Assembly shops lift housings, gearboxes and cast parts of up to 70 kg, tooling included, from pallets into machines and fixtures. A chain hoist lets the part swing, and it cannot hold a part that is gripped to one side. These shops need a pneumatic articulated handling manipulator: a rigid arm hung from overhead steel, which carries the weight with compressed air while one operator guides the load by hand.

The load must keep its attitude as it rises and must turn freely under the arm. The operator must be able to park the arm anywhere. A failed air supply or a burst hose must not drop the load. Customers bolt on their own grippers. The machine works indoors. Only compressed air is laid on at the mounting point, with no electricity.

The maker is a steel fabricator with a machine shop. It has no casting patterns or moulds for this product, and its deburring tumbler takes pieces up to 300 mm long.

| Target or limit | Value |
|---|---|
| Yearly volume | 150 |
| Payload with tooling | 70 kg |
| Reach from the slew axis, at every height | at least 2.4 m |
| Vertical stroke | at least 1.5 m |
| Mounting face above the floor | 3.6 m |
| Lowest position of the tool mount | 1.2 m above the floor, or lower |
| Lifting speed at the tool | 0.5 m/s |
| Turn at the mount / halfway along the arm / at the tool | 300° / 250° / endless |
| Hand force to raise or lower a balanced load | at most 50 N |
| Parked arm resists a sideways push at the tool | 200 N |
| Creep after a burst hose | at most 0.25 m/s |
| Mass | at most 300 kg |
| Static tilting moment on the steelwork | at most 4.5 kNm |
| Mounting interface | six M16 on a 250 mm circle, with a 150 mm opening inside it |
| Air supply | 0.7 MPa, dry and filtered, G1/2 |

**Design reasoning**

**What the load does to the arm**

Stretched out, 70 kg at nearly 3 m governs the mount. I allow 53 kg for the lifting bars, 24 kg for the joint at their end, 23 kg for the outer arm and 14 kg for wrist, carrier and console. The tilting moment is then 9.81 × (84 × 2.94 + 23 × 2.3 + 24 × 1.6 + 53 × 0.7) = 3.7 kNm. The other hard cases are lost air with the load up, and the load walked into an end stop.

**Keeping the load upright through 1.5 m**

| Option | At the brief's limits | Verdict |
|---|---|---|
| Single 1.5 m boom | the tool tilts 60° over the stroke | out |
| Carriage on a mast | 1.65 kNm on rollers 0.3 m apart is 5.5 kN on each set; 1% rolling drag costs 110 N | out, the hand limit is 50 N |
| Parallelogram of two bars | attitude held by geometry, ball-bearing hinges | chosen |

The bars are 1,500 mm between pins and swing 35° each way, so the stroke is 2 × 1,500 × sin 35° = 1,720 mm. The elbow axis lies 140 mm beyond the pins and the outer arm is 1,300 mm long. Reach is 2.94 m at level and 2.67 m at either end of the stroke.

The pivots at the fork are 250 mm apart, 1,420 and 1,170 mm below the mounting face. The upper fork pin can be shifted 3 mm each way by screws, which tilts the head by 0.7° to bring the elbow axis plumb.

**Two cylinders share the lift**

The parallelogram makes the lifting moment independent of where the outer arm points. It is 9.81 × (131 × 1.5 + 53 × 0.7) = 2.3 kNm.

One 160 mm cylinder on a 250 mm lever gives 2.26 kNm at 0.45 MPa, which is too little. Two of 127 mm bore fit on either side of the post. The left one pulls the links up at 240 mm with 5.47 kN, and the main one pushes the lower bar's tail down at 260 mm with 5.70 kN. Together they give 2.8 kNm at 0.45 MPa. Low-friction lip seals keep the hand force down.

**Holding the lift without air**

A disc brake at the fork with a 165 mm track radius would need 2,300 / (2 × 0.45 × 0.165) = 15.5 kN of clamp, three times what the slew brake has. A bought spring-applied rod lock inside the main cylinder holds 10 kN. With the cylinders vented it sees at most 2.3 / 0.26 = 8.8 kN. The main barrel is 120 mm longer to house it.

**Four joints and what holds them**

| Joint | Travel | Needed | Given |
|---|---|---|---|
| Slew | 350° | 3.7 kNm tilt; 588 Nm parked | two 32016 X bearings 141 mm apart, 26 kN each; brake 772 Nm |
| Lift | ±35° | 2.3 kNm | 2.8 kNm |
| Elbow | 280° | 1.2 kNm tilt; 260 Nm parked | two 32010 X bearings 120 mm apart, 10 kN each; brake 328 Nm |
| Wrist | endless | free turning; no drift | two angular-contact bearings; brake 15 Nm |

All but the lift are moved by hand alone. Springs set the brakes and air frees them. The slew and elbow calipers float on two pins, so both linings bite: 2 × 5,200 N × 0.45 × 0.165 m = 772 Nm at the slew.

At slew and elbow, a dog in one of the disc's twelve holes ends the turn. The slew stop is sized for 1,370 Nm, which is 10 kN at 137 mm. The lift ends on polyurethane buffers on a separate threaded rod, which pass their load to the post and not through a cylinder.

**Sections, and what the shop asks of them**

The bars are 101.6 mm square tube with 3.2 mm wall. If one bar took the whole 2.3 kNm at its pivot hole, the stress would be about 64 MPa. The elbow spindle, 50 mm with a 25 mm bore, sees about 104 MPa from its 1.2 kNm. Both lie under the 335 MPa at which S355 of that thickness yields, but fatigue at the bars' boss welds and the spindle's shoulder must still be worked out before release.

| Pieces | Material | Process and its demands |
|---|---|---|
| Flange, beam, fork, head and tail plates, links | S355 | laser or plasma cut; long rims chamfered on the mill; seats in welded plates bored after welding |
| Bars, outer arm, post | S355 tube | sawn, holes milled or drilled; the arm's outer end bent |
| Housings, bosses, spindles | S355 | turned, then welded in |
| Brake discs | S355, zinc plated | laser cut; brake track left bare |
| Hinge pins, bushes | C45 | turned or ground |
| Stop dogs, stop finger, cross pin, wrist shaft | 42CrMo4 | turned; finger laser cut |
| Cylinder caps, pistons, calipers, wrist body | aluminium 6061-T6 | turned or milled |
| Barrels | aluminium 6061-T6 tube | honed, hard anodised, painted outside |
| Piston rods | hardened, chromed shafting | sawn, tapped |
| Box, door | DC01 | laser cut, folded |

At 150 a year, cut plate and tube need no patterns. Welding moves plates, so each hinge bush is pressed through its cheek until it meets the bearing's inner ring, whatever gap the weld has left.

**Air as power, logic and safety**

With no electricity, the control is pneumatic. The post is also the reservoir: 127 mm bore × 615 mm holds 7.8 litres behind a non-return valve, so the load can be put down after the supply fails, until 0.5 MPa is reached and the brakes set. That leaves 7.8 × 2 = 16 litres of free air; how long it lasts against the regulators' bleed has to be worked out.

Most valves sit in a box on the post and turn with it, so only the supply crosses the slew joint, through a swivel. Two pressure settings, empty and loaded, are chosen at a console beside the load. Red and black buttons set all four brakes, and so does a pull-cord when the buttons are out of reach. A valve in each cylinder's working port shuts to a small bleed at excess flow. Regulators, valves, brake cylinders, rod lock, bearings and seals are bought.

**Hoses past the joints**

Three 6 mm tubes run in one 18 mm sleeve, clipped under the upper bar and the outer arm, with a free loop at the elbow. At the endless wrist, three drilled passages between O-rings carry the air on to the console's tubes.

**Building and servicing it**

1. Weld, bore and paint the frames.
2. Fit the slew bearings, disc and seal, then push the spindle in from below and lock its nuts. Slide the slew caliper over its disc, with shop air holding its shoe back.
3. Fit the bars, bushes and pins, then the cylinders, links and stop rod.
4. Add the head and the outer arm, and fit the elbow caliper in the same way.
5. Fit the wrist, its brake and the tooling carrier.
6. Hang the box, fit the tested valve plate, hang the console, run the hoses and set the balance.

The valve plate comes out on four nuts. With shop air on and their two pins out, the calipers slide off their discs for new linings.

**Check against the brief**

| Target | Verdict |
|---|---|
| 70 kg | lifting met by calculation, 2.8 against 2.3 kNm; fatigue strength not shown yet |
| Reach 2.4 m | met, 2.67 m at the worst height |
| Stroke 1.5 m | met, 1.72 m |
| Tool mount at 1.2 m | met, 1.05 m |
| 0.5 m/s | to be tested; pistons run at 80 to 90 mm/s |
| Turns | met: 350°, 280°, endless |
| Hand force 50 N | to be tested; geometry alone is estimated at 15 N |
| 200 N push when parked | slew 262 N and elbow 252 N, met by calculation; missed at the wrist if the push is more than 75 mm off its axis |
| Creep 0.25 m/s | to be tested; estimate 0.2 m/s |
| 300 kg | estimate 230 kg, to be weighed |
| 4.5 kNm on the steelwork | met, 3.7 kNm |
| Mounting and air interfaces | met; the spindle's nuts and the air swivel stand 90 mm up through the opening |
| No dropped load when air fails | missed: 10 / 8.8 = 1.14 against a factor of 1.5; needs the stronger rod lock |
| Own grippers, parts gripped to one side | the tool plate bolts on with four M8; carrier and wrist must be worked out for the farthest offset, which the buyer has yet to give |

Trade-offs, of which I accept only the last as it stands:
- The rod lock has only about 14% in hand with the cylinders vented, and so misses the factor of 1.5 that a hung load needs. It must give way to one that holds at least 1.5 × 8.8 = 13.2 kN, which may need a thicker rod and a longer barrel. Only 31 mm lie between front cap and rod end at the lowest lift, so a barrel that grows by more needs a higher pivot.
- The wrist brake stops drift and little more. It must be enlarged to hold 200 N at the farthest push from its axis, which adds weight at the arm's end; past 328 / 200 − 1.3 = 0.34 m the elbow brake must grow with it.
- At the top of the stroke the console buttons are about 2.4 m above the floor. Setting the upper lift stop down to 1.5 m of stroke still leaves them at 2.2 m, so a latching valve with two pull-cords sits behind the console plate, ahead of the red button. The long cord stops and parks the arm, and the short one frees it again. They end 1.84 and 1.89 m above the floor at the top of the stroke; at the bottom the long one hangs 0.12 m clear of it.
- After the air returns, the lift stays locked for 25 s while the cylinders refill.

The model that follows has neither the stronger rod lock nor the larger wrist brake yet. Both must be made and tried before release, the wrist brake once the buyer has said how far off the axis a push can act. The pull-cords must be tried as well, for the console that they pull on hangs on its tubes. Their pull must first be worked out against the tubes' push-in fittings; if these can't bear it, the console needs a strap to the carrier.

design.py (build123d, millimetres) builds the pieces and their assembly, and ends with product, the parts list, where each made piece names the folder of its shop programs. Its other words: bodies: what moves as one, the first standing still; joins: how the copies of a body hold; joints: a tree, each at 0 in the pose drawn; stops: copies that meet at the end of a range; loops: pins that close a linkage; cables: drawn only; order: each copy with the way it comes from, and how far; show: about six seconds of the product at work; stands: false if it is held, hung or bolted down; mounted: what a wall, door or bench holds; carries: the load of its use; yearly: how many are made in a year; spec: the ratings, loads, sizes and flows of such a product; drives: what moves each axis; tools: tool points with their payload. Part 1 of 5:

FILE: design.py
"""Overhead pneumatic balancing manipulator: slew, parallelogram lift, elbow and wrist, guided by hand."""

import math
from functools import cache

from build123d import *


# ---------------------------------------------------------------- sizes
# Stock plate and sheet
T2, T3, T5, T6, T10, T13, T16, T19, T25 = 1.52, 3.04, 4.76, 6.35, 9.53, 12.7, 15.88, 19.05, 25.4
WELD_PLAY = 0.4  # on the diameter of a hole that takes a welded piece
EDGE_BREAK = 0.5  # chamfer on the cut edges that a hand meets
# Threads: major diameter, pitch and tap drill; pipe threads to ISO 228, and M16 is the fine thread of the rod ends
G18, G14, G38, G12 = 9.73, 13.16, 16.66, 20.96
PITCH = {4: 0.7, 5: 0.8, 6: 1, 8: 1.25, 10: 1.5, 12: 1.75, 14: 2, 16: 1.5, G18: 0.907, G14: 1.337, G38: 1.337, G12: 1.814}
CORE = {4: 3.3, 5: 4.2, 6: 5, 8: 6.8, 10: 8.5, 12: 10.2, 14: 12, 16: 14.5, G18: 8.8, G14: 11.8, G38: 15.5, G12: 19.05}
CLEAR = {4: 4.5, 5: 5.5, 6: 6.6, 8: 9, 10: 11, 12: 13.5, 14: 15.5, 16: 18}

# Bearing seats: the ring's size less the interference
SLEW_SEAT_D, ELBOW_SEAT_D, HINGE_SEAT_D, EYE_SEAT_D = 125 - 0.08, 80 - 0.07, 52 - 0.02, 42 - 0.02
WRIST_SEAT_D, WRIST_TOP_SEAT_D = 68 - 0.02, 62 - 0.02

MOUNT_TURN, DROOP, ELBOW_TURN, WRIST_TURN = -16, 23.5, -52, 10
LIFT_SWING = 35  # of the bars, each way from level

# Parking brakes: the springs of a short-stroke cylinder press a lined shoe on the rim of a disc, and air frees it; the window that guides the shoe takes the drag.
# The calipers float, so that both linings bite. The linings are moulded friction material on a bare steel track, with a friction of 0.45:
# 5200 N hold 770 N m at the slew and 2700 N hold 330 N m at the elbow, which is a hand's 250 N at the tool; the wrist's one lining holds 15 N m with 480 N.
DISC_T = T10  # of slew and elbow, whose discs also carry the stop dogs
PAD_WINDOW, PAD_WINDOW_L, PAD_PLAY, LINING_T, PAD_GAP = 28, 62, 0.6, 3, 1.5
PAD = (PAD_WINDOW_L - PAD_PLAY, PAD_WINDOW - PAD_PLAY)
PAD_D, LINING_BORE, SHOE_WEB, SHOE_BACK = PAD_WINDOW - 0.3, 14, 7.5, 27  # the wrist's shoe is round
FIXED_GAP, FIXED_SCREWS, SHOE_STUD, SHOE_STUD_IN = 1.5, 36, 25, 11
PAD_INSET = 15  # from the rim of a disc
BRAKE_W, BRAKE_H, BRAKE_HOLES, BRAKE_FACE = 75.5, 70, 56.5, 44  # tandem compact cylinder, 63 mm bore
SLEW_BRAKE_H = 130  # the same with four stages, which end behind the box
WRIST_BRAKE_W, WRIST_BRAKE_H, WRIST_BRAKE_HOLES, WRIST_BRAKE_FACE = 52, 39.5, 40, 28  # compact cylinder, 40 mm bore
BRAKE_ROD_D, BRAKE_NOSE = 16, PAD_GAP + LINING_T + T19
CALIPER_W, CALIPER_TAIL, CALIPER_NOSE, CALIPER_THROAT, CALIPER_BACK, CALIPER_R = 75, -72, -10, 28, 44, 10
CALIPER_UNDER, CALIPER_JAW, CALIPER_LOW, CALIPER_THREAD, CALIPER_HEEL = 28, 10, -31, 14, 20  # the round heel clears the upper bar at the lowest lift
CALIPER_PINS = [(-57, -22), (-57, 22)]
SLIDE_BUSH, SLIDE_PLAY, SLIDE_SOCKET, SLIDE_HEAD_D, SLIDE_HEAD = (20, 24, 32), 0.1, 3, 25, 6  # ISO 2795 bush, and the pin that floats in it
LEDGE_W, LEDGE_Z, LEDGE_TO = 80, 55, -BRAKE_W / 2 - 2

# End stops of slew and elbow: a dog in one of the disc's holes, and a polyurethane buffer.
# The rated load, walked into a stop at 0.7 m/s, puts up to 10 kN on the dog; the slew's disc bears 15 kN and the elbow's 20 kN.
STOP_HOLES, SLEW_DOG_R, ELBOW_DOG_R = 12, 137, 104
DOG_D, DOG_H, DOG_FOOT_D, DOG_FOOT, DOG_SHANK, FITTED_HOLE, DOG_BUFFER_D = 16, 22, 24, 3, 23, 12.2, 32
FINGER_TIP, FINGER_NECK, FINGER_H, FINGER_HUB_R, FINGER_ARM, FINGER_PLAY = 8, 16, 33, 13, 12, 0.4  # from its pivot
FINGER_LUG_HOLE, BUFFER_BORE = 12.5, 15.5  # the buffers are stretched over their 16 mm dog and rod
BUMPER_D, BUMPER_L, BUMPER_STUD, BUMPER_Y, BUMPER_SQUEEZE = 25, 30, 10, 30, 0.3
BUMPER_POCKET_D, BUMPER_POCKET = 32, 15  # each bumper stands in a pocket of the beam, with room to bulge
BUMPER_H = BUMPER_L - BUMPER_POCKET

# A1 slew; heights run up to the mounting face at 0
FLANGE_D, FLANGE_PCD, FLANGE_BOLTS = 300, 250, 6
SLEW_BEARING = (80, 125, 29)  # 32016 X
SLEW_NUT, SLEW_TABS = (80, 2, 105, 15), (112, 1.75, 10, 76.5, 11.11)  # KM16, and MB16 with its keyway
SLEW_SEAL = (100, 120, 12)
HOUSING_D, HOUSING_NECK, HOUSING_BORE, HOUSING_DROP, HOUSING_L = 165, 160, 114.3, 181, 178
LOWER_SEAT, UPPER_SEAT, HOUSING_RELIEF_D, SEAT_SHOULDER = 34, 32, 140, 7  # the housings are hollowed between their shoulders
SLEW_DISC_D = 360
COVER_D, COVER_STEP_D, COVER_HUB_D, COVER_STEP, COVER_H, COVER_PCD, COVER_SCREWS = 244, 205, 130, 8, 42, 146, 6
HOUSING_Z = -HOUSING_DROP
SLEW_DISC_Z = HOUSING_Z - DISC_T
BEAM_TOP = SLEW_DISC_Z - LEDGE_Z
BEAM_Z = BEAM_TOP - T25
SPINDLE_FOOT_D, SPINDLE_FOOT, SPINDLE_BORE, SPINDLE_STEP = 90, 22, 50, 240
SPINDLE_SHOULDER = HOUSING_Z + LOWER_SEAT - SLEW_BEARING[2] - BEAM_TOP
SPINDLE_NUT = HOUSING_Z + HOUSING_L - UPPER_SEAT + SLEW_BEARING[2] - BEAM_TOP
SPINDLE_TOP = SPINDLE_NUT + T3 + 2 * SLEW_NUT[3] + SLEW_TABS[1] + 1
SLEW_BRAKE_R = SLEW_DISC_D / 2 - PAD_INSET

# Turning post, which is also the air reservoir, and the fork
BEAM_L, BEAM_W, BEAM_HUB_D = 265, 120, 170
POST_D, POST_WALL, POST_L = 139.7, 6.35, 615
POST_Z = BEAM_Z - POST_L
COUPLING_D, COUPLING_HOLE, COUPLING_L, COUPLING_OUT = 22, 22.225, 17, 10  # G3/8 half coupling
PIVOT_Z, PIVOT_GAP = -1420, 250
FORK_W, FORK_IN, FORK_BELOW, FORK_TIP = 160, 77, 60, 60
FORK_OUT, FORK_TOP = FORK_IN + T13, POST_Z - T19 - PIVOT_Z
COVER_HOLES = [(0, 338), (61, 400)]
LEVEL_W, LEVEL_BELOW, LEVEL_ABOVE, LEVEL_TRAVEL = 50, 35, 42, 3
BLOCK_X, BLOCK_Z, BLOCK_L, BLOCK_SCREWS, BLOCK_AXIS = 58, 280, 48, 32, 12

# A2 lift: bars, links and hinges
TUBE, TUBE_WALL, TUBE_R = 101.6, 3.2, 8
BAR_L, BAR_OVER, BAR_MITRE, LINK_AT = 1500, 50, 30, 240
TAIL_PIN, TAIL_R, TAIL_NOSE = (260, 0), 42, -80
LINK_W, LINK_BELOW, CROSS_UP, LINK_ABOVE, CROSS_SOCKET = 100, 55, 110, 60, 6.5
HINGE_BEARING = (25, 52, 20.6)  # 3205
EYE_BEARING = (25, 42, 20)  # GE25
BORE_D, PIN_D, PIN_THREAD, PIN_CHAMFER = 25, 24.98, 22, 1
BOSS_D, HINGE_SHIM, CHEEK_IN = 63.5, 3, 59
CIRCLIP_T, CIRCLIP_GROOVE_D, CIRCLIP_GROOVE_W = 2, 55, 2.15  # DIN 472 52 x 2
SHORT_BOSS, LONG_BOSS = 2 * (CHEEK_IN - HINGE_SHIM), 2 * (FORK_IN - HINGE_SHIM)
SPACER_D, SPACER_BORE = 31.75, 25.75
CENTRING_D, CENTRING_BORE, CENTRING_STEP = 50.8, 25.4, 4  # the sleeve between two bearings nearly fills the boss, so that the pin finds it
PIN_BUSH_SEAT, PIN_BUSH_TIGHT, PIN_BUSH_FREE, PIN_BUSH_BORE = 32, 0.03, 0.1, 25.05  # the bore closes by 0.03 when the bush is pressed in
WASHER_D, WASHER_T, PIN_SHORT = 38, 6, 0.3
WASHER_SEAT_D = WASHER_D + 1
BUSH_PROUD = 1  # the bushes of the clevises and the tail stand out by what welding may add to the gap
CHEEK_OUT, LEVEL_SEAT, TAIL_END = CHEEK_IN + T10, FORK_OUT + T16 - WASHER_T, TUBE / 2 + T10 + BUSH_PROUD
BAR_CLIPS, BAR_CLIP_Y = (-120, -345, -800, -1300), -10
RIVET_D, RIVET_L, RIVET_HEAD = 7, 11, 1  # M5 rivet nuts under the hose clips

# Balancing cylinders; z runs up from the rod to the pivot at 0
LEFT_PIVOT, MAIN_PIVOT, HANGER_R = (-220, BEAM_Z - 48), (215, -560), 34
MAIN_HANGER_H, HANGER_WINDOW = 240, ((-92, 45), 60)
BARREL_D, CYL_BORE, BARREL_L = 133.35, 127, 400
CAP_W, CAP_CORNER_D, CAP_T, CAP_SPIGOT, TIE_PITCH = 142, 186, 30, 12, 110
SEAL_GROOVE_D, SEAL_GROOVE_W, CAP_SEAL = 121, 4.15, (120.24, 3.53)
PISTON_SEAL, PISTON_GROOVE_W = (114.3, CYL_BORE, 6.35), 7.1  # low-friction lip seal
LEAD_IN, LEAD_L, BARREL_LEAD = 0.5, 2, 0.8  # where a seal is pushed in or over
CLEVIS_DROP, CLEVIS_IN, LUG_W, LUG_R = 40, 22, 110, 28
CLEVIS_END = CLEVIS_IN + T10 + BUSH_PROUD
CAP_TOP = -CLEVIS_DROP - T10
BARREL_TOP = CAP_TOP - CAP_T
BARREL_END = BARREL_TOP - BARREL_L
CYL_END = BARREL_END - CAP_T
PORT_DEPTH, PORT_THREAD, PORT_RISER_R, PORT_RISER_D = 32, 14, 45, 10
TIE_D, TIE_SIZE, TIE_THREAD, TIE_OVER = 12.7, 14, 32, 17  # the rod has the pitch diameter of its rolled M14 threads
TIE_L = -CLEVIS_DROP - CYL_END + 2 * TIE_OVER
ROD_D, ROD_L, ROD_PILOT, ROD_THREAD, ROD_STUD = 25.4, 405, 14, 28, 40
ROD_FLATS, ROD_FLAT_L, FLAT_CUTTER = 22, 12, 19.05  # for a spanner
ROD_END_D, ROD_END_W, ROD_END_H, ROD_END_SHANK, ROD_END_THREAD = 56, 23, 50, 25, 17  # a cylinder rod end round a GE25
PISTON_T, PISTON_SEAL_Z, GUIDE_Z, GUIDE_W, GUIDE_D, PISTON_SCREW_Z = 40, 28, 8, 10, 124, 27
BUSH_D, BUSH_COLLAR_D, BUSH_COLLAR, ROD_SEAL, RING_GROOVE_W = 36, 43, 4, (ROD_D, 31.75, 3.5), 4.15
PILOT_SEAL, PILOT_GROOVE_D = (25, 3), 30.6
BUSH_L, WIPER_Z, ROD_SEAL_Z = CAP_T + CAP_SPIGOT, 6, 32

# Lift brake: a rod lock stands on the front cap of the main cylinder, in its idle chamber; springs set it, and air frees it. It holds 10 kN either way:
# a lost load asks 4.0 kN of it, the highest pilot on the empty arm 5.9 kN, and the rated load with the cylinders vented 8.8 kN.
ROD_LOCK_D, ROD_LOCK_L, ROD_LOCK_PCD, ROD_LOCK_SCREWS, ROD_LOCK_PILOT = 120, 115, 104, 6, 3
ROD_LOCK_ROOM = 120  # the main cylinder is so much longer than the left one, behind the box
MAIN_BARREL_L, MAIN_TIE_L, MAIN_ROD_L = BARREL_L + ROD_LOCK_ROOM, TIE_L + ROD_LOCK_ROOM, ROD_L + ROD_LOCK_ROOM
LOCK_CAP_H, RELEASE_AT, RELEASE_THREAD = BUSH_L + ROD_LOCK_PILOT, (24, -28), 8  # the air that frees it comes up through the cap

# Lift stop: a threaded rod behind the left cylinder runs through a guide on the post, and lands on it with a buffer each way.
# The rated load rests on it with 9.5 kN when the air is off; guide and bracket are sized for the 25 kN of a lost load.
STOP_Y, STOP_ROD_L, STOP_AT = 100, 520, (-205, -750)
STOP_GUIDE_D, STOP_GUIDE_T, STOP_BORE, STOP_LAND, STOP_FLARE = 50, 60, 17, 4, 8
BRACKET_H, BRACKET_ASIDE = 220, 25  # it stands beside the post's axis, to clear the cylinder
BUFFER_D, BUFFER_H, BUFFER_WASHER = 40, 32, 6

# Elbow head; the origin is the lower pin
HEAD_OUTLINE = [(-210, 292), (-210, 122), (-30, -50), (18, -50), (47, -24), (47, 292)]
HEAD_FRONT, HEAD_TOP, HEAD_KNEE = HEAD_OUTLINE[0][0], HEAD_OUTLINE[0][1], HEAD_OUTLINE[1][1]
ELBOW_X, HEAD_WEB_Z, HEAD_WEB_END = -140, 240, -78
RIB_FROM, RIB_ANGLE, RIB_L, RIB_H = (-200, 276), -58, 300, (22, 6)

# A3 elbow
ELBOW_BEARING = (50, 80, 20)  # 32010 X
ELBOW_NUT, ELBOW_TABS = (50, 1.5, 70, 11), (74, 1.25, 6, 47.5, 6.35)  # KM10, and MB10 with its keyway
ELBOW_SEAL = (60, 80, 8)
ELBOW_Z, ELBOW_L, ELBOW_D, ELBOW_COLLAR_D, ELBOW_COLLAR, ELBOW_BORE = 207, 152, 101.6, 108, 12, 69.85
ELBOW_LOWER_SEAT, ELBOW_UPPER_SEAT, ELBOW_RELIEF_D = 22, 30, 88
ELBOW_DISC_D, ELBOW_DISC_BORE, ELBOW_PCD, ELBOW_SCREWS, ARM_GAP = 300, 76, 92, 8, 4
ELBOW_BRAKE_R = ELBOW_DISC_D / 2 - PAD_INSET
ARM_Z = ELBOW_Z + ELBOW_L + DISC_T + ARM_GAP + TUBE / 2
ELBOW_SHOULDER = ELBOW_Z + ELBOW_L - ELBOW_UPPER_SEAT + ELBOW_BEARING[2] - ARM_Z
ELBOW_NUT_Z = ELBOW_Z + ELBOW_LOWER_SEAT - ELBOW_BEARING[2] - ARM_Z
ELBOW_END = ELBOW_NUT_Z - T3 - ELBOW_TABS[1] - ELBOW_NUT[3] - 2

# Second arm; the origin is on the elbow axis, in the middle of the square tube
ARM_L, ARM_BACK, ARM_SQUARE, LID_W = 1300, -45, 768, 97
DROP_D, DROP_WALL, DROP_R, DROP_H, DROP_START, DROP_SHORT = 76.2, 4, 180, 302, 760, 4
ARM_BRAKE_Z = -TUBE / 2 - ARM_GAP
ARM_CLIP, DROP_CLIPS, LAST_CLIP_Z, TUBE_HOLE_X, TUBE_HOLE_D = 570, (830, 1070), -232, (84, 480), 10

# A4 wrist; z runs up to the face of its flange at 0
WRIST_FLANGE_D, WRIST_FLANGE_T, WRIST_PCD, WRIST_SCREWS, WRIST_D, WRIST_L = 150, 25, 130, 6, 110, 147
WRIST_BEARING, WRIST_TOP_BEARING = (40, 68, 15), (35, 62, 14)  # 7008 and 7007
WRIST_NUT, WRIST_TABS = (35, 1.5, 52, 8), (57, 1.25, 6, 32.5, 6.35)  # KM7, and MB7 with its keyway
WRIST_SPIGOT, LAND_D, LAND_END, LAND_LEAD = 2.5, 38, -24, 4.5  # the thread is smaller than the land, and passes the seals without touching them
WRIST_BORE, WRIST_SEAL, WRIST_GROOVE_D, GALLERY_D, GALLERY_W = LAND_D + 0.2, (37.5, 3), 43.2, 44, 6
GALLERY_Z, WRIST_SEAL_Z, WRIST_PORT_TURN, PORT_FLAT = (-52, -80, -108), (-38, -66, -94, -122), 35, 1
# Each air passage: the angle of its outlet, its radius on that line, its diameter and its gallery; the hub is a piece of its own, so that none is over ten diameters deep
PASSAGES = [(290, 12, 8, GALLERY_Z[2]), (350, -7, 11, GALLERY_Z[0]), (50, 12, 8, GALLERY_Z[1])]
PASSAGE_D, PASSAGE_MOUTH, PASSAGE_OVER, HUB_SEAL, HUB_SEAL_SEAT = 5, 7, 3, (12, 1.5), (15, 1.2)
WRIST_DISC_D, WRIST_DISC_BORE, WRIST_DISC_PCD, WRIST_DISC_SCREWS = 170, 80, 96, 4
WRIST_BRAKE_TURN, WRIST_BRAKE_R = 200, WRIST_DISC_D / 2 - PAD_INSET
WRIST_DISC_Z = -WRIST_L - T5
HUB_D, HUB_TOP, HUB_Z, HUB_PCD = 78, -156, WRIST_DISC_Z - WRIST_BRAKE_FACE + T6, 63
SHAFT_FLANGE, DOWEL_D, DOWEL_SLIP, DOWEL_L, DOWEL_TURNS = 8, 5, 5.1, 16, (110, 230)  # the dowels are tight in the shaft and slip into the hub
OUTLET_Z = (HUB_TOP + HUB_Z) / 2
WRIST_SEAT, WRIST_NUT_Z = WRIST_TOP_BEARING[2] - WRIST_SPIGOT, WRIST_SPIGOT + WRIST_TABS[1]
SHAFT_TOP, STUB_D, STUB_END, CROSS_BOLT_Z = WRIST_NUT_Z + WRIST_NUT[3] + 2, 38, -232, -206

# Tooling carrier
STEM_D, STEM_WALL, STEM_END, CROSS_HOLE = 48.3, 7.14, -250, 10.2
STEM_L, STEM_SOCKET_D, STEM_SOCKET = HUB_Z - 1 - STEM_END, STUB_D + 0.1, 60
CARRIER_W, CARRIER_DEEP, CARRIER_L, CARRIER_LEFT, CARRIER_SHOULDER, GUSSET_H = 98, 80, 135, -80, -58, 62
CARRIER_Z = STEM_END - T13
TOOL_BOLTS = [(x, y) for x in (-62, -8) for y in (-80, -116)]
SPARE_BOLTS = [(5, -18), (5, -52)]
TOOL_OUTLINE = [(-84, -68), (-84, -142), (75, -142), (75, -122), (56, -122), (56, -95), (44, -95), (44, -122), (30, -122), (30, -68)]
HOOK_D, HOOK_ROOT, HOOK_L, HOOK_R, HOOK_TIP = 9.525, -52, 100, 20, 12

# Control box; x right, y up, z toward the door
BOX_Y, BOX_Z, BOX_W, BOX_H, BOX_DEEP, BEND_R = -80, -618, 346, 436, 165.5, 1.5
DOOR_W, DOOR_H, DOOR_DEEP, DOOR_Z, GASKET_T = 352, 442, 20, 170, 4.5
GASKET_RIM, GASKET_WINDOW = (BOX_W + 2, BOX_H + 2, 2), (BOX_W - 20, BOX_H - 20, 5)
SADDLE_L, SADDLE_DEEP, BOX_SCREW_X, BOX_SCREW_Y = 220, 35, 95, 175
BOX_STUD, BOX_STUD_IN = 35, 12  # the box hangs on four studs; its nuts are the stand-offs of the valve plate, which has nuts of its own
PLATE_W, PLATE_H, STANDOFF, OUTLET_Y, OUTLET_HOLE = 296, 400, 6, 135, 30
PLATE_Z = T2 + STANDOFF
WALL_HOLE_Z, CONNECTOR_X, CONNECTOR_D, GROMMET_D = 90, 17, 25, 18
FLOOR_GROMMET_X, ROOF_GROMMET_X, BACK_GROMMETS = -22, 60, [(128, -20), (128, -135)]
LOCK_X, LOCK_D, CAM_Z, CAM_L, CAM_SQUARE, KEEPER_L = -122, 22, 22, 40, 8, 22
KEEPER_FLAT, KEEPER_RAMP, KEEPER_ANGLE, KEEPER_BEND_R = (-10, 20), 30, 10, 3
DOOR_HINGE, DOOR_HINGE_Y = (183, 147), (-185, 185)
VALVES = {  # place on the plate, body size and ports
    "dump": ((72, 92), (84, 50, 50), [(32, 0), (-32, 0)]),
    "filter": ((-90, 95), (84, 50, 50), [(32, 0), (-32, 0)]),
    "manifold": ((-90, -40), (64, 24, 24), [(-20, 0), (0, 0), (20, 0)]),
    "supply": ((-90, -88), (64, 26, 26), [(-20, 0), (0, 0), (20, 0)]),
    "pilot": ((15, -135), (54, 36, 26), [(-18, 9), (18, -9), (0, 9), (18, 9), (-18, -9)]),
    "limit": ((10, 5), (50, 50, 50), [(-14, -10), (14, -10)]),
    "relay": ((90, -75), (60, 60, 50), [(-18, 18), (18, -18), (18, 18)]),
    "lock": ((0, -75), (54, 40, 35), [(16, 8), (-16, -8), (-16, 10), (16, -10)]),
    "brake": ((-90, -140), (84, 26, 26), [(30, 0), (10, 0), (-30, 0), (-10, 0)]),
    "damper": ((78, -22), (40, 36, 48), [(-10, 8), (10, 8)]),
    "delay": ((-36, -182), (54, 28, 30), [(18, -6), (-18, -6)]),
}
VALVE_FOOT, VALVE_EAR, COLLET_H = 3, 7, 8

# Console; x right, y up, z toward the operator
CONSOLE_AT = (-132, -105, -648)
CONSOLE_LEFT, CONSOLE_RIGHT, CONSOLE_TOP, CONSOLE_STEP, CONSOLE_END = -62, 28, -5, -92, -290
BUTTON_X, BUTTON_Y, BUTTON_W, BUTTON_L, BUTTON_R, BUTTON_D, BUTTON_SCREWS = (-41, 0, 41), -64, 38.1, 44, 5, 22, 24
MANIFOLD_Y, MANIFOLD_W, MANIFOLD_L, MANIFOLD_PORTS, MANIFOLD_SCREW = -22.5, 34.925, 84, (-22.5, -7.5, 7.5, 22.5), 36
DIAL_AT, DIAL_D, SELECTOR_D, DIAL_TICKS, DIAL_SWEEP, TICK_R = (-12, -240), 96, 36, 19, 270, (36, 45)
GAUGE_AT, KNOB_AT, KNOB_D = (-16, -170), (13, -139), 16
SELECTOR_BODY, SELECTOR_DEEP, TRIM_BODY, TRIM_DEEP = (50, 50, 5), 50, (28, 28, 5), 34
BUTTON_POCKET, BUTTON_WALL, BUTTON_OFFSET = (33, 26, 7), 4, 2  # each valve stands in a pocket, and clamps its floor as it would a panel
BUTTON_VALVE, BUTTON_VALVE_L, BUTTON_NECK = (30, 24, 6), 70, 12
GAUGE_NECK, GAUGE_HEAD, GAUGE_TAIL, GAUGE_STUD = 16, 4, 28, 10  # the gauge is screwed into a bulkhead fitting
CONSOLE_VALVES = {  # on the back of the plate
    "selector": ((-17, -115), (54, 16, 36), [(9 * k - 22.5, 0) for k in range(6)]),
    "interlock": ((-12, -199), (34, 16, 24), [(x, 0) for x in (-10, 0, 10)]),
}
PANEL_SCREWS = [(-54, -104), (-54, -190), (-54, -282), (18, -104)]
CORD_AT, CORD_BODY, CORD_EAR, CORD_DEEP, CONSOLE_WING = (45, -132), (30, 36, 24), 6, 13, -168  # the pull-cord valve, behind a wing of the plate
CORDS = [(10, 520, 30), (-10, 470, 16)]  # side, length and knob: the long one parks the arm, and the short one frees it
CORD_END = CORD_AT[1] - CORD_BODY[1] / 2 - CORDS[0][1]
SLEEVE_D, CLIP_OFFSET, CLIP_T = 18, 18, 1.2
ELBOW_SPINDLE_BORE = 25

UP, DOWN = (Align.CENTER, Align.CENTER, Align.MIN), (Align.CENTER, Align.CENTER, Align.MAX)


# ---------------------------------------------------------------- features
def cos(a):
    return math.cos(math.radians(a))


def sin(a):
    return math.sin(math.radians(a))


def polar(r, a):
    return r * cos(a), r * sin(a)


def on_face(at, normal):
    return Location(Plane(at, z_dir=normal))


def radial(r, a, z):
    return on_face((*polar(r, a), z), (cos(a), sin(a), 0))


def corners(profile):
    """Radius and height of each corner of a turned profile, given as (diameter, z) or (diameter, z, chamfer)."""
    plain, out = [Vector(p[0] / 2, p[1]) for p in profile], []
    for k, p in enumerate(profile):
        sides = (plain[k - 1], plain[(k + 1) % len(plain)]) if len(p) > 2 else ()
        out += [plain[k] + (q - plain[k]).normalized() * p[2] for q in sides] or [plain[k]]
    return [(p.X, p.Y) for p in out]


def half_section(profile):
    with BuildSketch(Plane.XZ) as sketch:
        Polygon(*corners(profile), align=None)
    return sketch.sketch


def ring(bore, d, z0, z1, chamfer=0.3):
    """Profile of a ring whose outer edges are broken."""
    return [(bore, z0), (d, z0, chamfer), (d, z1, chamfer), (bore, z1)]


def groove(d, floor, z, width):
    """Corners of a groove about z in the diameter d, going up."""
    return [(d, z - width / 2), (floor, z - width / 2), (floor, z + width / 2), (d, z + width / 2)]


def relief(bore, d, top, bottom):
    """Corners of a housing's bore between two bearings, going down: a shoulder, the hollow, and a shoulder."""
    return [(bore, top), *groove(bore, d, (top + bottom) / 2, top - bottom - 2 * SEAT_SHOULDER)[::-1], (bore, bottom)]


def bored(d, depth):
    Cylinder(d / 2, depth, align=DOWN, mode=Mode.SUBTRACT)


def tapped(d, depth):
    """A blind thread, with three pitches of drilled hole under it."""
    bored(d, depth)
    bored(CORE[d], depth + 3 * PITCH[d])


def countersunk(d):
    CounterSinkHole(CLEAR[d] / 2, 1.12 * d, counter_sink_angle=90)


def rim_edges(plate):
    """The cut outline of a plate, on both of its faces."""
    faces = plate.faces().sort_by(Axis.Z)
    return [edge for face in (faces[0], faces[-1]) for edge in face.outer_wire().edges()]


def mouth_edges(plate, d):
    """Where the holes of one diameter open in a plate's faces."""
    faces = plate.faces().sort_by(Axis.Z)
    return [edge for face in (faces[0], faces[-1]) for edge in face.edges().filter_by(GeomType.CIRCLE) if abs(2 * edge.radius - d) < 0.01]


def tube_section(plane):
    with BuildSketch(plane) as sketch:
        RectangleRounded(TUBE, TUBE, TUBE_R)
        RectangleRounded(TUBE - 2 * TUBE_WALL, TUBE - 2 * TUBE_WALL, TUBE_R - TUBE_WALL, mode=Mode.SUBTRACT)
    return sketch.sketch


def slot_along_z(r, a, z0, z1, width):
    """A milled slot between two cutter centres; its floor lies at r from the axis and looks toward the angle a."""
    with BuildSketch(Plane((*polar(r, a), (z0 + z1) / 2), x_dir=(0, 0, 1), z_dir=(cos(a), sin(a), 0))) as sketch:
        SlotCenterToCenter(abs(z1 - z0), width)
    return sketch.sketch


def keyway_floor(nut, tabs):
    return tabs[3] - nut[0] / 2 - 0.5


def keyway(nut, tabs, z0, z1):
    """For the inner tab of a lock washer, on -x."""
    return slot_along_z(keyway_floor(nut, tabs), 180, z0, z1, tabs[4])


def tangent(point, centre, r, side):
    """Where a line from point touches the circle, on its left (1) or right (-1)."""
    dx, dy = point[0] - centre[0], point[1] - centre[1]
    x, y = polar(r, math.degrees(math.atan2(dy, dx) - side * math.acos(r / math.hypot(dx, dy))))
    return centre[0] + x, centre[1] + y


def eye_plate(points, centre, r):
    """An outline through points, anticlockwise, that closes round an eye."""
    last, first = tangent(points[-1], centre, r, -1), tangent(points[0], centre, r, 1)
    with BuildSketch() as sketch:
        with BuildLine():
            Polyline(first, *points, last)
            TangentArc(last, first, tangent=Vector(last) - Vector(points[-1]))
        make_face()
    return sketch.sketch


# ---------------------------------------------------------------- slew
def make_mounting_flange():
    with BuildPart() as p:
        with BuildSketch():
            Circle(FLANGE_D / 2)
        extrude(amount=T19)
        chamfer(rim_edges(p), EDGE_BREAK)
        Hole((HOUSING_NECK + WELD_PLAY) / 2)
        with PolarLocations(FLANGE_PCD / 2, FLANGE_BOLTS):
            Hole(CLEAR[16] / 2)
    return p.part


SLEW_HOUSING = [
    (SLEW_SEAT_D, 0, 1), (HOUSING_D, 0, 1), (HOUSING_D, HOUSING_DROP - T19), (HOUSING_NECK, HOUSING_DROP - T19), (HOUSING_NECK, HOUSING_L, 1),
    (SLEW_SEAT_D, HOUSING_L, 1), (SLEW_SEAT_D, HOUSING_L - UPPER_SEAT), *relief(HOUSING_BORE, HOUSING_RELIEF_D, HOUSING_L - UPPER_SEAT, LOWER_SEAT), (SLEW_SEAT_D, LOWER_SEAT)]


def make_slew_housing():
    with BuildPart() as p:
        revolve(half_section(SLEW_HOUSING), Axis.Z)
        with Locations(on_face((0, 0, 0), (0, 0, -1))), PolarLocations(COVER_PCD / 2, COVER_SCREWS):
            tapped(8, 18)
    return p.part


def make_slew_disc():
    with BuildPart() as p:
        with BuildSketch():
            Circle(SLEW_DISC_D / 2)
        extrude(amount=DISC_T)
        chamfer(rim_edges(p), EDGE_BREAK)
        Hole((SLEW_BEARING[1] + 0.3) / 2)
        with PolarLocations(COVER_PCD / 2, COVER_SCREWS):
            Hole(CLEAR[8] / 2)
        with PolarLocations(SLEW_DOG_R, STOP_HOLES):
            Hole(FITTED_HOLE / 2)
        chamfer(mouth_edges(p, FITTED_HOLE), EDGE_BREAK)
    return p.part


SEAL_COVER = [
    (SLEW_SEAL[1], -COVER_H, 1), (COVER_HUB_D, -COVER_H, 1), (COVER_HUB_D, -2 * COVER_STEP), (COVER_STEP_D, -2 * COVER_STEP, 2), (COVER_STEP_D, -COVER_STEP),
    (COVER_D, -COVER_STEP, 2), (COVER_D, 0, 0.5), (SLEW_BEARING[1] - 0.25, 0), (SLEW_BEARING[1] - 0.25, DISC_T + 3, 0.5), (SLEW_SEAL[0] + 4, DISC_T + 3),
    (SLEW_SEAL[0] + 4, SLEW_SEAL[2] - COVER_H), (SLEW_SEAL[1], SLEW_SEAL[2] - COVER_H)]


def make_seal_cover():
    with BuildPart() as p:
        revolve(half_section(SEAL_COVER), Axis.Z)
        with PolarLocations(COVER_PCD / 2, COVER_SCREWS):
            Hole(CLEAR[8] / 2)
    return p.part


STOP_DOG = [(0, -DOG_SHANK), (12, -DOG_SHANK, 1.2), (12, 0), (DOG_FOOT_D, 0, 0.3), (DOG_FOOT_D, DOG_FOOT, 0.5), (DOG_D, DOG_FOOT), (DOG_D, DOG_H, 0.5), (0, DOG_H)]


def make_stop_dog():
    with BuildPart() as p:
        revolve(half_section(STOP_DOG), Axis.Z)
    return p.part


SLEW_SPINDLE = [
    (0, -SPINDLE_FOOT), (SPINDLE_FOOT_D, -SPINDLE_FOOT, 1), (SPINDLE_FOOT_D, 0), (SLEW_SEAL[0], 0), (SLEW_SEAL[0], SPINDLE_SHOULDER, 1.5), (SLEW_BEARING[0], SPINDLE_SHOULDER),
    *groove(SLEW_BEARING[0], SLEW_BEARING[0] - 3, SPINDLE_NUT - 1.5, 5), (SLEW_BEARING[0], SPINDLE_TOP, 1.5), (0, SPINDLE_TOP)]
INLET_THREAD = 18


def grease_ring(bearing):
    """Clamped between cone and nut, it closes the open end of the seat but for a narrow gap."""
    with BuildPart() as p:
        with BuildSketch():
            Circle(bearing[1] / 2 - 0.7)
        extrude(amount=T3)
        Hole(bearing[0] / 2 + 0.15)
    return p.part


def make_slew_grease_ring():
    return grease_ring(SLEW_BEARING)


def make_elbow_grease_ring():
    return grease_ring(ELBOW_BEARING)


def make_slew_spindle():
    with BuildPart() as p:
        revolve(half_section(SLEW_SPINDLE), Axis.Z)
        extrude(keyway(SLEW_NUT, SLEW_TABS, SPINDLE_NUT + SLEW_NUT[3], SPINDLE_TOP), amount=10, mode=Mode.SUBTRACT)
        Hole(CORE[G12] / 2)  # the air runs down into the post
        with Locations((0, 0, SPINDLE_TOP)):
            bored(G12, INLET_THREAD)  # G1/2 inlet
        with Locations(on_face((0, 0, -SPINDLE_FOOT), (0, 0, -1))):
            bored(SPINDLE_BORE, SPINDLE_STEP)
    return p.part


# ---------------------------------------------------------------- post and fork
def make_beam():
    with BuildPart() as p:
        with BuildSketch() as outline:
            Circle(BEAM_HUB_D / 2)
            Rectangle(BEAM_L, BEAM_W, align=(Align.MAX, Align.CENTER))
            Rectangle(SLEW_BRAKE_R + LEDGE_TO, LEDGE_W, align=(Align.MIN, Align.CENTER))
            fillet([v for v in outline.vertices() if math.hypot(v.X, v.Y) > BEAM_HUB_D / 2 + 1], 6)
        extrude(amount=T25)
        chamfer(rim_edges(p), EDGE_BREAK)
        Hole((SPINDLE_FOOT_D + WELD_PLAY) / 2)
        with Locations((SLEW_BRAKE_R, 0)), Locations(*CALIPER_PINS):
            Hole(SLIDE_BUSH[1] / 2)
        with Locations((-SLEW_DOG_R, 0, T25)), GridLocations(0, 2 * BUMPER_Y, 1, 2):
            CounterBoreHole(6 / 2, BUMPER_POCKET_D / 2, BUMPER_POCKET)
    return p.part


def make_stop_finger():
    """It rocks on a bolt; the dog meets its tip, and one of its arms squeezes a bumper."""
    with BuildPart() as p:
        with BuildSketch() as outline:
            reach = BUMPER_Y + BUMPER_D / 2
            flank = [(reach, -BUMPER_SQUEEZE), (reach, FINGER_ARM / 2), (FINGER_HUB_R - 3, FINGER_ARM), (FINGER_TIP / 2, FINGER_NECK), (FINGER_TIP / 2, FINGER_H)]
            Polygon(*flank, *[(-x, y) for x, y in reversed(flank)], align=None)
            fillet([v for v in outline.vertices() if v.Y > 0], 2)
            Circle(FINGER_HUB_R)
        extrude(amount=T19)
        Hole(FITTED_HOLE / 2)
    return p.part


def make_finger_lug():
    with BuildPart() as p:
        extrude(eye_plate([(-FINGER_HUB_R - 2, -BUMPER_H), (FINGER_HUB_R + 2, -BUMPER_H)], (0, 0), FINGER_HUB_R), amount=T10)
        Hole(FINGER_LUG_HOLE / 2)
    return p.part


def make_left_hanger():
    with BuildPart() as p:
        top = BEAM_Z - LEFT_PIVOT[1]
        extrude(eye_plate([(HANGER_R + 1, top), (-HANGER_R - 1, top)], (0, 0), HANGER_R), amount=T16)
        Hole(EYE_SEAT_D / 2)
    return p.part


def make_main_hanger():
    with BuildPart() as p:
        root = POST_D / 2 - MAIN_PIVOT[0]
        extrude(eye_plate([(root + 20, MAIN_HANGER_H - HANGER_R), (root, MAIN_HANGER_H - HANGER_R), (root, -HANGER_R)], (0, 0), HANGER_R), amount=T16)
        Hole(EYE_SEAT_D / 2)
        with Locations(HANGER_WINDOW[0]):
            Hole(HANGER_WINDOW[1] / 2)
    return p.part


def make_post():
    with BuildPart() as p:
        with BuildSketch():
            Circle(POST_D / 2)
            Circle(POST_D / 2 - POST_WALL, mode=Mode.SUBTRACT)
        extrude(amount=POST_L)
        with Locations(radial(POST_D / 2, -90, BOX_Z + OUTLET_Y - POST_Z)):
            bored(COUPLING_HOLE, 2 * POST_WALL)  # for the outlet to the box
    return p.part


def make_box_saddle():
    with BuildPart() as p:
        with BuildSketch():
            with Locations((0, BOX_Y)):
                Rectangle(SADDLE_L, SADDLE_DEEP, align=(Align.CENTER, Align.MIN))
            Circle(POST_D / 2 + 0.1, mode=Mode.SUBTRACT)
        extrude(amount=T13)
        with Locations(*[on_face((s * BOX_SCREW_X, BOX_Y, T13 / 2), (0, -1, 0)) for s in (-1, 1)]):
            tapped(6, 15)
    return p.part


def make_fork_base():
    with BuildPart() as p:
        with BuildSketch():
            Rectangle(FORK_W, 2 * FORK_OUT)
        extrude(amount=T19)
        Hole(G14 / 2)  # G1/4 drain of the reservoir
    return p.part


def make_fork_plate():
    with BuildPart() as p:
        with BuildSketch() as outline:
            knee = (FORK_W - FORK_TIP) / 2 - FORK_BELOW
            Polygon((-FORK_W / 2, FORK_TOP), (-FORK_W / 2, knee), (-FORK_TIP / 2, -FORK_BELOW), (FORK_TIP / 2, -FORK_BELOW), (FORK_W / 2, knee), (FORK_W / 2, FORK_TOP), align=None)
            fillet([v for v in outline.vertices() if v.Y < 0], 15)
            with Locations((0, PIVOT_GAP)):  # the upper pin moves here when the head is levelled
                SlotCenterToCenter(2 * LEVEL_TRAVEL, PIN_BUSH_SEAT + 0.6, mode=Mode.SUBTRACT)
        extrude(amount=T13)
        chamfer(rim_edges(p), EDGE_BREAK)
        Hole(PIN_BUSH_SEAT / 2)
        with Locations(*COVER_HOLES):
            Hole(8 / 2)
        with Locations((0, BLOCK_Z)), GridLocations(2 * BLOCK_X, BLOCK_SCREWS, 2, 2):
            Hole(8 / 2)
    return p.part


def make_levelling_bar():
    with BuildPart() as p:
        with BuildSketch():
            with Locations((0, (PIVOT_GAP + LEVEL_ABOVE - LEVEL_BELOW) / 2)):
                RectangleRounded(LEVEL_W, PIVOT_GAP + LEVEL_ABOVE + LEVEL_BELOW, 4)
        extrude(amount=T16)
        chamfer(rim_edges(p), EDGE_BREAK)
        for y, d in ((0, PIN_BUSH_SEAT + PIN_BUSH_FREE), (PIVOT_GAP, PIN_BUSH_SEAT)):  # it turns about the lower bush, and carries the upper
            with Locations((0, y, T16)):
                CounterBoreHole(d / 2, WASHER_SEAT_D / 2, WASHER_T)
        chamfer(mouth_edges(p, WASHER_SEAT_D), EDGE_BREAK)
    return p.part


def make_levelling_block():
    with BuildPart() as p:
        Box(T19, BLOCK_L, T25, align=UP)
        with GridLocations(0, BLOCK_SCREWS, 1, 2):
            Hole(CLEAR[8] / 2)
        with Locations(on_face((T19 / 2, 0, BLOCK_AXIS), (1, 0, 0))):
            Hole(12 / 2)
    return p.part


# ---------------------------------------------------------------- bars and hinges
BOSS_AT = (0, -LINK_AT, -BAR_L)


def make_upper_bar():
    with BuildPart() as p:
        extrude(tube_section(Plane.YZ.offset(-BAR_L - BAR_OVER)), amount=BAR_L + 2 * BAR_OVER)
        with Locations(*[on_face((x, 0, 0), (0, 1, 0)) for x in BOSS_AT]):
            Hole((BOSS_D + WELD_PLAY) / 2)
        with Locations(*[on_face((x, BAR_CLIP_Y, -TUBE / 2), (0, 0, -1)) for x in BAR_CLIPS]):
            bored(RIVET_D, 2 * TUBE_WALL)
    return p.part


BAR_END = Plane((-BAR_L - BAR_OVER, 0, 0), x_dir=(0, 1, 0), z_dir=(-cos(BAR_MITRE), 0, -sin(BAR_MITRE)))


def make_lower_bar():
    with BuildPart() as p:
        extrude(tube_section(Plane.YZ.offset(-BAR_L - 2 * BAR_OVER)), amount=BAR_L + 3 * BAR_OVER)
        split(bisect_by=BAR_END, keep=Keep.BOTTOM)
        with Locations(*[on_face((x, 0, 0), (0, 1, 0)) for x in BOSS_AT]):
            Hole((BOSS_D + WELD_PLAY) / 2)
    return p.part


def make_bar_lid():
    with BuildPart() as p:
        with BuildSketch():
            RectangleRounded(LID_W, LID_W, TUBE_R - 2)
        extrude(amount=T3)
        Hole(5 / 2)  # vent
    return p.part


def make_mitre_lid():
    with BuildPart() as p:
        with BuildSketch():
            RectangleRounded(LID_W, round(LID_W / cos(BAR_MITRE)), TUBE_R - 2)
        extrude(amount=T3)
        Hole(5 / 2)
    return p.part


def boss_profile(length):
    """Bored straight through; a circlip behind each bearing is its shoulder."""
    end, seat = length / 2, HINGE_SEAT_D
    clip = end - HINGE_BEARING[2] - CIRCLIP_GROOVE_W / 2
    grooves = [c for z in (clip, -clip) for c in groove(seat, CIRCLIP_GROOVE_D, z, CIRCLIP_GROOVE_W)[::-1]]
    return [(seat, -end, 0.8), (BOSS_D, -end, 1), (BOSS_D, end, 1), (seat, end, 0.8), *grooves]


def make_long_boss():
    with BuildPart() as p:
        revolve(half_section(boss_profile(LONG_BOSS)), Axis.Z)
    return p.part


def make_short_boss():
    with BuildPart() as p:
        revolve(half_section(boss_profile(SHORT_BOSS)), Axis.Z)
    return p.part


def make_tail_plate():
    with BuildPart() as p:
        high = TUBE / 2 - 2
        extrude(eye_plate([(0, high), (TAIL_NOSE + 30, high), (TAIL_NOSE, high - 30), (TAIL_NOSE, 30 - high), (TAIL_NOSE + 30, -high), (0, -high)], TAIL_PIN, TAIL_R), amount=T10)
        chamfer(rim_edges(p), EDGE_BREAK)
        Hole((BOSS_D + WELD_PLAY) / 2)
        with Locations(TAIL_PIN):
            Hole(PIN_BUSH_SEAT / 2)
    return p.part


def make_link():
    with BuildPart() as p:
        with BuildSketch() as outline:
            with Locations((0, -LINK_BELOW)):
                Rectangle(LINK_W, LINK_BELOW + PIVOT_GAP + CROSS_UP + LINK_ABOVE, align=(Align.CENTER, Align.MIN))
            chamfer(outline.vertices(), 30)
            fillet(outline.vertices(), 20)
        extrude(amount=T10)
        chamfer(rim_edges(p), EDGE_BREAK)
        with Locations((0, 0), (0, PIVOT_GAP)):
            Hole(BORE_D / 2)
        with Locations(on_face((0, PIVOT_GAP + CROSS_UP, 0), (0, 0, -1))):
            bored(BORE_D, CROSS_SOCKET)
    return p.part


def make_far_link():
    with BuildPart() as p:
        add(make_link())
        with Locations((0, PIVOT_GAP + CROSS_UP)):
            Hole(BORE_D / 2)  # the cross pin runs on to the stop rod
    return p.part


# Half of each pin's length: a little less than the stack that its washers clamp, so that the bearing turns and the pin does not
PIN_HALF = {kind: seat - PIN_SHORT for kind, seat in (("fork", LEVEL_SEAT), ("hinge", CHEEK_OUT), ("tail", TAIL_END), ("clevis", CLEVIS_END))}


def pin_profile(kind):
    return ring(0, PIN_D, -PIN_HALF[kind], PIN_HALF[kind], PIN_CHAMFER)


def pin(kind):
    """A ground pin, tapped at both ends."""
    with BuildPart() as p:
        revolve(half_section(pin_profile(kind)), Axis.Z)
        with Locations(*[on_face((0, 0, s * PIN_HALF[kind]), (0, 0, s)) for s in (-1, 1)]):
            tapped(8, PIN_THREAD)
    return p.part


def make_fork_pin():
    return pin("fork")


def make_hinge_pin():
    return pin("hinge")


def make_tail_pin():
    return pin("tail")


def make_clevis_pin():
    return pin("clevis")


CROSS_NEAR, CROSS_COLLAR, CROSS_SEAT = PIN_SHORT - CHEEK_IN - CROSS_SOCKET, EYE_BEARING[2] / 2, STOP_Y + EYE_BEARING[2] / 2
CROSS_FAR = CROSS_SEAT - PIN_SHORT
CROSS_PIN = [(0, CROSS_NEAR), (PIN_D, CROSS_NEAR, PIN_CHAMFER), (PIN_D, CROSS_COLLAR), (SPACER_D, CROSS_COLLAR, 0.3), (SPACER_D, CHEEK_IN, 0.3), (PIN_D, CHEEK_IN),
             (PIN_D, CROSS_FAR, PIN_CHAMFER), (0, CROSS_FAR)]


def make_cross_pin():
    """It carries the eye of the left cylinder between the links, and that of the stop rod behind them."""
    with BuildPart() as p:
        revolve(half_section(CROSS_PIN), Axis.Z)
        with Locations((0, 0, CROSS_FAR)):
            tapped(8, PIN_THREAD)
    return p.part


END_WASHER = [(CLEAR[8], 0), (WASHER_D, 0, 0.3), (WASHER_D, WASHER_T, 1), (2.24 * 8, WASHER_T), (CLEAR[8], WASHER_T - (2.24 * 8 - CLEAR[8]) / 2)]


def make_end_washer():
    with BuildPart() as p:
        revolve(half_section(END_WASHER), Axis.Z)
    return p.part


SPACERS = {  # lengths of the tubes on the pins
    "hinge": HINGE_SHIM, "cross": CHEEK_IN - EYE_BEARING[2] / 2, "stop": STOP_Y - EYE_BEARING[2] / 2 - CHEEK_OUT}


def spacer_profile(kind):
    return ring(SPACER_BORE, SPACER_D, 0, SPACERS[kind])


def spacer(kind):
    with BuildPart() as p:
        revolve(half_section(spacer_profile(kind)), Axis.Z)
    return p.part


def make_hinge_spacer():
    return spacer("hinge")


def make_cross_spacer():
    return spacer("cross")


def make_stop_spacer():
    return spacer("stop")


def sleeve_profile(boss):
    """It lies between the inner rings of a boss, with a step that passes each circlip."""
    end = boss / 2 - HINGE_BEARING[2]
    step = end - CENTRING_STEP
    return [(CENTRING_BORE, -end, 1), (SPACER_D, -end, 0.3), (SPACER_D, -step), (CENTRING_D, -step, 1), (CENTRING_D, step, 1), (SPACER_D, step), (SPACER_D, end, 0.3), (CENTRING_BORE, end, 1)]


def make_long_sleeve():
    with BuildPart() as p:
        revolve(half_section(sleeve_profile(LONG_BOSS)), Axis.Z)
    return p.part


def make_short_sleeve():
    with BuildPart() as p:
        revolve(half_section(sleeve_profile(SHORT_BOSS)), Axis.Z)
    return p.part


# A bush is pressed through each welded cheek until it meets the inner ring or the ball, whatever width the welding has left
PIN_BUSHES = {"fork": LEVEL_SEAT - LONG_BOSS / 2, "head": CHEEK_OUT - SHORT_BOSS / 2, "clevis": CLEVIS_END - EYE_BEARING[2] / 2, "tail": TAIL_END - EYE_BEARING[2] / 2}


def pin_bush_profile(kind):
    d, length = PIN_BUSH_SEAT + PIN_BUSH_TIGHT, PIN_BUSHES[kind]
    return [(PIN_BUSH_BORE, 0, 0.6), (d, 0, 0.8), (d, length, 0.3), (PIN_BUSH_BORE, length, 0.6)]


def pin_bush(kind):
    with BuildPart() as p:
        revolve(half_section(pin_bush_profile(kind)), Axis.Z)
    return p.part


def make_fork_bush():
    return pin_bush("fork")


def make_head_bush():
    return pin_bush("head")

def make_clevis_bush():
    return pin_bush("clevis")


def make_tail_bush():
    return pin_bush("tail")


# ---------------------------------------------------------------- cylinders
def barrel(length):
    with BuildPart() as p:
        with BuildSketch():
            Circle(BARREL_D / 2)
            Circle(CYL_BORE / 2, mode=Mode.SUBTRACT)
        extrude(amount=length)
        with Locations(Pos(), on_face((0, 0, length), (0, 0, -1))):
            Cone(CYL_BORE / 2 + BARREL_LEAD, CYL_BORE / 2, BARREL_LEAD * cos(30) / sin(30), align=UP, mode=Mode.SUBTRACT)
    return p.part


def make_barrel():
    return barrel(BARREL_L)


def make_main_barrel():
    return barrel(MAIN_BARREL_L)


CAP_SEAL_Z = CAP_T + 5.5
CAP_OUTSIDE = [(CAP_CORNER_D, 0, 1), (CAP_CORNER_D, CAP_T, 1), (CYL_BORE - 0.2, CAP_T), *groove(CYL_BORE - 0.2, SEAL_GROOVE_D, CAP_SEAL_Z, SEAL_GROOVE_W)]
COLLAR_SEAT_D = BUSH_COLLAR_D + 1
REAR_CAP = [(0, 0), *CAP_OUTSIDE, (CYL_BORE - 0.2, BUSH_L, 1), (0, BUSH_L)]
FRONT_CAP, LOCK_CAP = [
    [(BUSH_D, 0, 0.5), *CAP_OUTSIDE, (CYL_BORE - 0.2, top, 1), (COLLAR_SEAT_D, top), (COLLAR_SEAT_D, BUSH_L - BUSH_COLLAR), (BUSH_D, BUSH_L - BUSH_COLLAR, 0.8)] for top in (BUSH_L, LOCK_CAP_H)]
RELEASE_PORT = on_face((RELEASE_AT[0], -CAP_W / 2, CAP_T / 2), (0, -1, 0))
RELEASE_DEPTH, ROD_LOCK_THREAD = CAP_W / 2 + RELEASE_AT[1] + PASSAGE_OVER, 15


def cap(profile, top=BUSH_L):
    """A square end cap with its spigot, tie rod holes and G3/8 port."""
    with BuildPart() as p:
        revolve(half_section(profile), Axis.Z)
        Box(CAP_W, CAP_W, top, align=UP, mode=Mode.INTERSECT)
        with GridLocations(TIE_PITCH, TIE_PITCH, 2, 2):
            Hole(CLEAR[TIE_SIZE] / 2)
        with Locations(radial(CAP_W / 2, -90, CAP_T / 2)):
            bored(G38, PORT_THREAD)
            bored(CORE[G38], PORT_DEPTH)
        with Locations((0, -PORT_RISER_R, top)):
            bored(PORT_RISER_D, top - CAP_T / 2)
    return p.part


def make_rear_cap():
    return cap(REAR_CAP)


def make_front_cap():
    return cap(FRONT_CAP)


def make_lock_cap():
    """The front cap of the main cylinder: it centres and carries the rod lock, and brings it its air."""
    with BuildPart() as p:
        add(cap(LOCK_CAP, LOCK_CAP_H))
        with BuildSketch(Plane.XY.offset(LOCK_CAP_H)):  # the idle chamber breathes through this slot under the lock
            with Locations((0, -CAP_W / 2)):
                SlotCenterToCenter(CAP_W - 2 * PORT_RISER_R, FLAT_CUTTER, rotation=90)
        extrude(amount=-ROD_LOCK_PILOT, mode=Mode.SUBTRACT)
        with Locations((0, 0, LOCK_CAP_H)), PolarLocations(ROD_LOCK_PCD / 2, ROD_LOCK_SCREWS):
            tapped(6, ROD_LOCK_THREAD)
        with Locations(RELEASE_PORT):
            bored(G18, RELEASE_THREAD)  # G1/8
            bored(CORE[G18], RELEASE_DEPTH)
        with Locations((*RELEASE_AT, LOCK_CAP_H)):
            bored(*HUB_SEAL_SEAT)
            bored(PASSAGE_D, LOCK_CAP_H - CAP_T / 2)
    return p.part


BUSH_SEAT_D, BUSH_BORE = BUSH_D + 0.08, ROD_D + 0.12  # the bore closes by 0.05 when the bush is pressed in
ROD_BUSH = [
    (BUSH_SEAT_D, 0, 0.8), (BUSH_SEAT_D, BUSH_L - BUSH_COLLAR), (BUSH_COLLAR_D, BUSH_L - BUSH_COLLAR), (BUSH_COLLAR_D, BUSH_L, 0.3), (BUSH_BORE, BUSH_L, 0.8),
    *[c for z in (ROD_SEAL_Z, WIPER_Z) for c in groove(BUSH_BORE, ROD_SEAL[1], z, RING_GROOVE_W)[::-1]], (BUSH_BORE, 0, 0.5)]


def make_rod_bush():
    with BuildPart() as p:
        revolve(half_section(ROD_BUSH), Axis.Z)
    return p.part


PISTON_D, PILOT_BORE = CYL_BORE - 0.5, ROD_D + 0.05
PISTON = [
    (PILOT_BORE, 0, 0.5), (PISTON_D, 0, 1.5), *groove(PISTON_D, GUIDE_D, GUIDE_Z + GUIDE_W / 2, GUIDE_W), *groove(PISTON_D, PISTON_SEAL[0], PISTON_SEAL_Z, PISTON_GROOVE_W),
    (PISTON_D, PISTON_T, 1.5), (22, PISTON_T), (22, PISTON_SCREW_Z), (CLEAR[12], PISTON_SCREW_Z), (CLEAR[12], ROD_PILOT), (PILOT_BORE, ROD_PILOT),
    *groove(PILOT_BORE, PILOT_GROOVE_D, ROD_PILOT / 2, RING_GROOVE_W)[::-1]]


def make_piston():
    with BuildPart() as p:
        revolve(half_section(PISTON), Axis.Z)
    return p.part
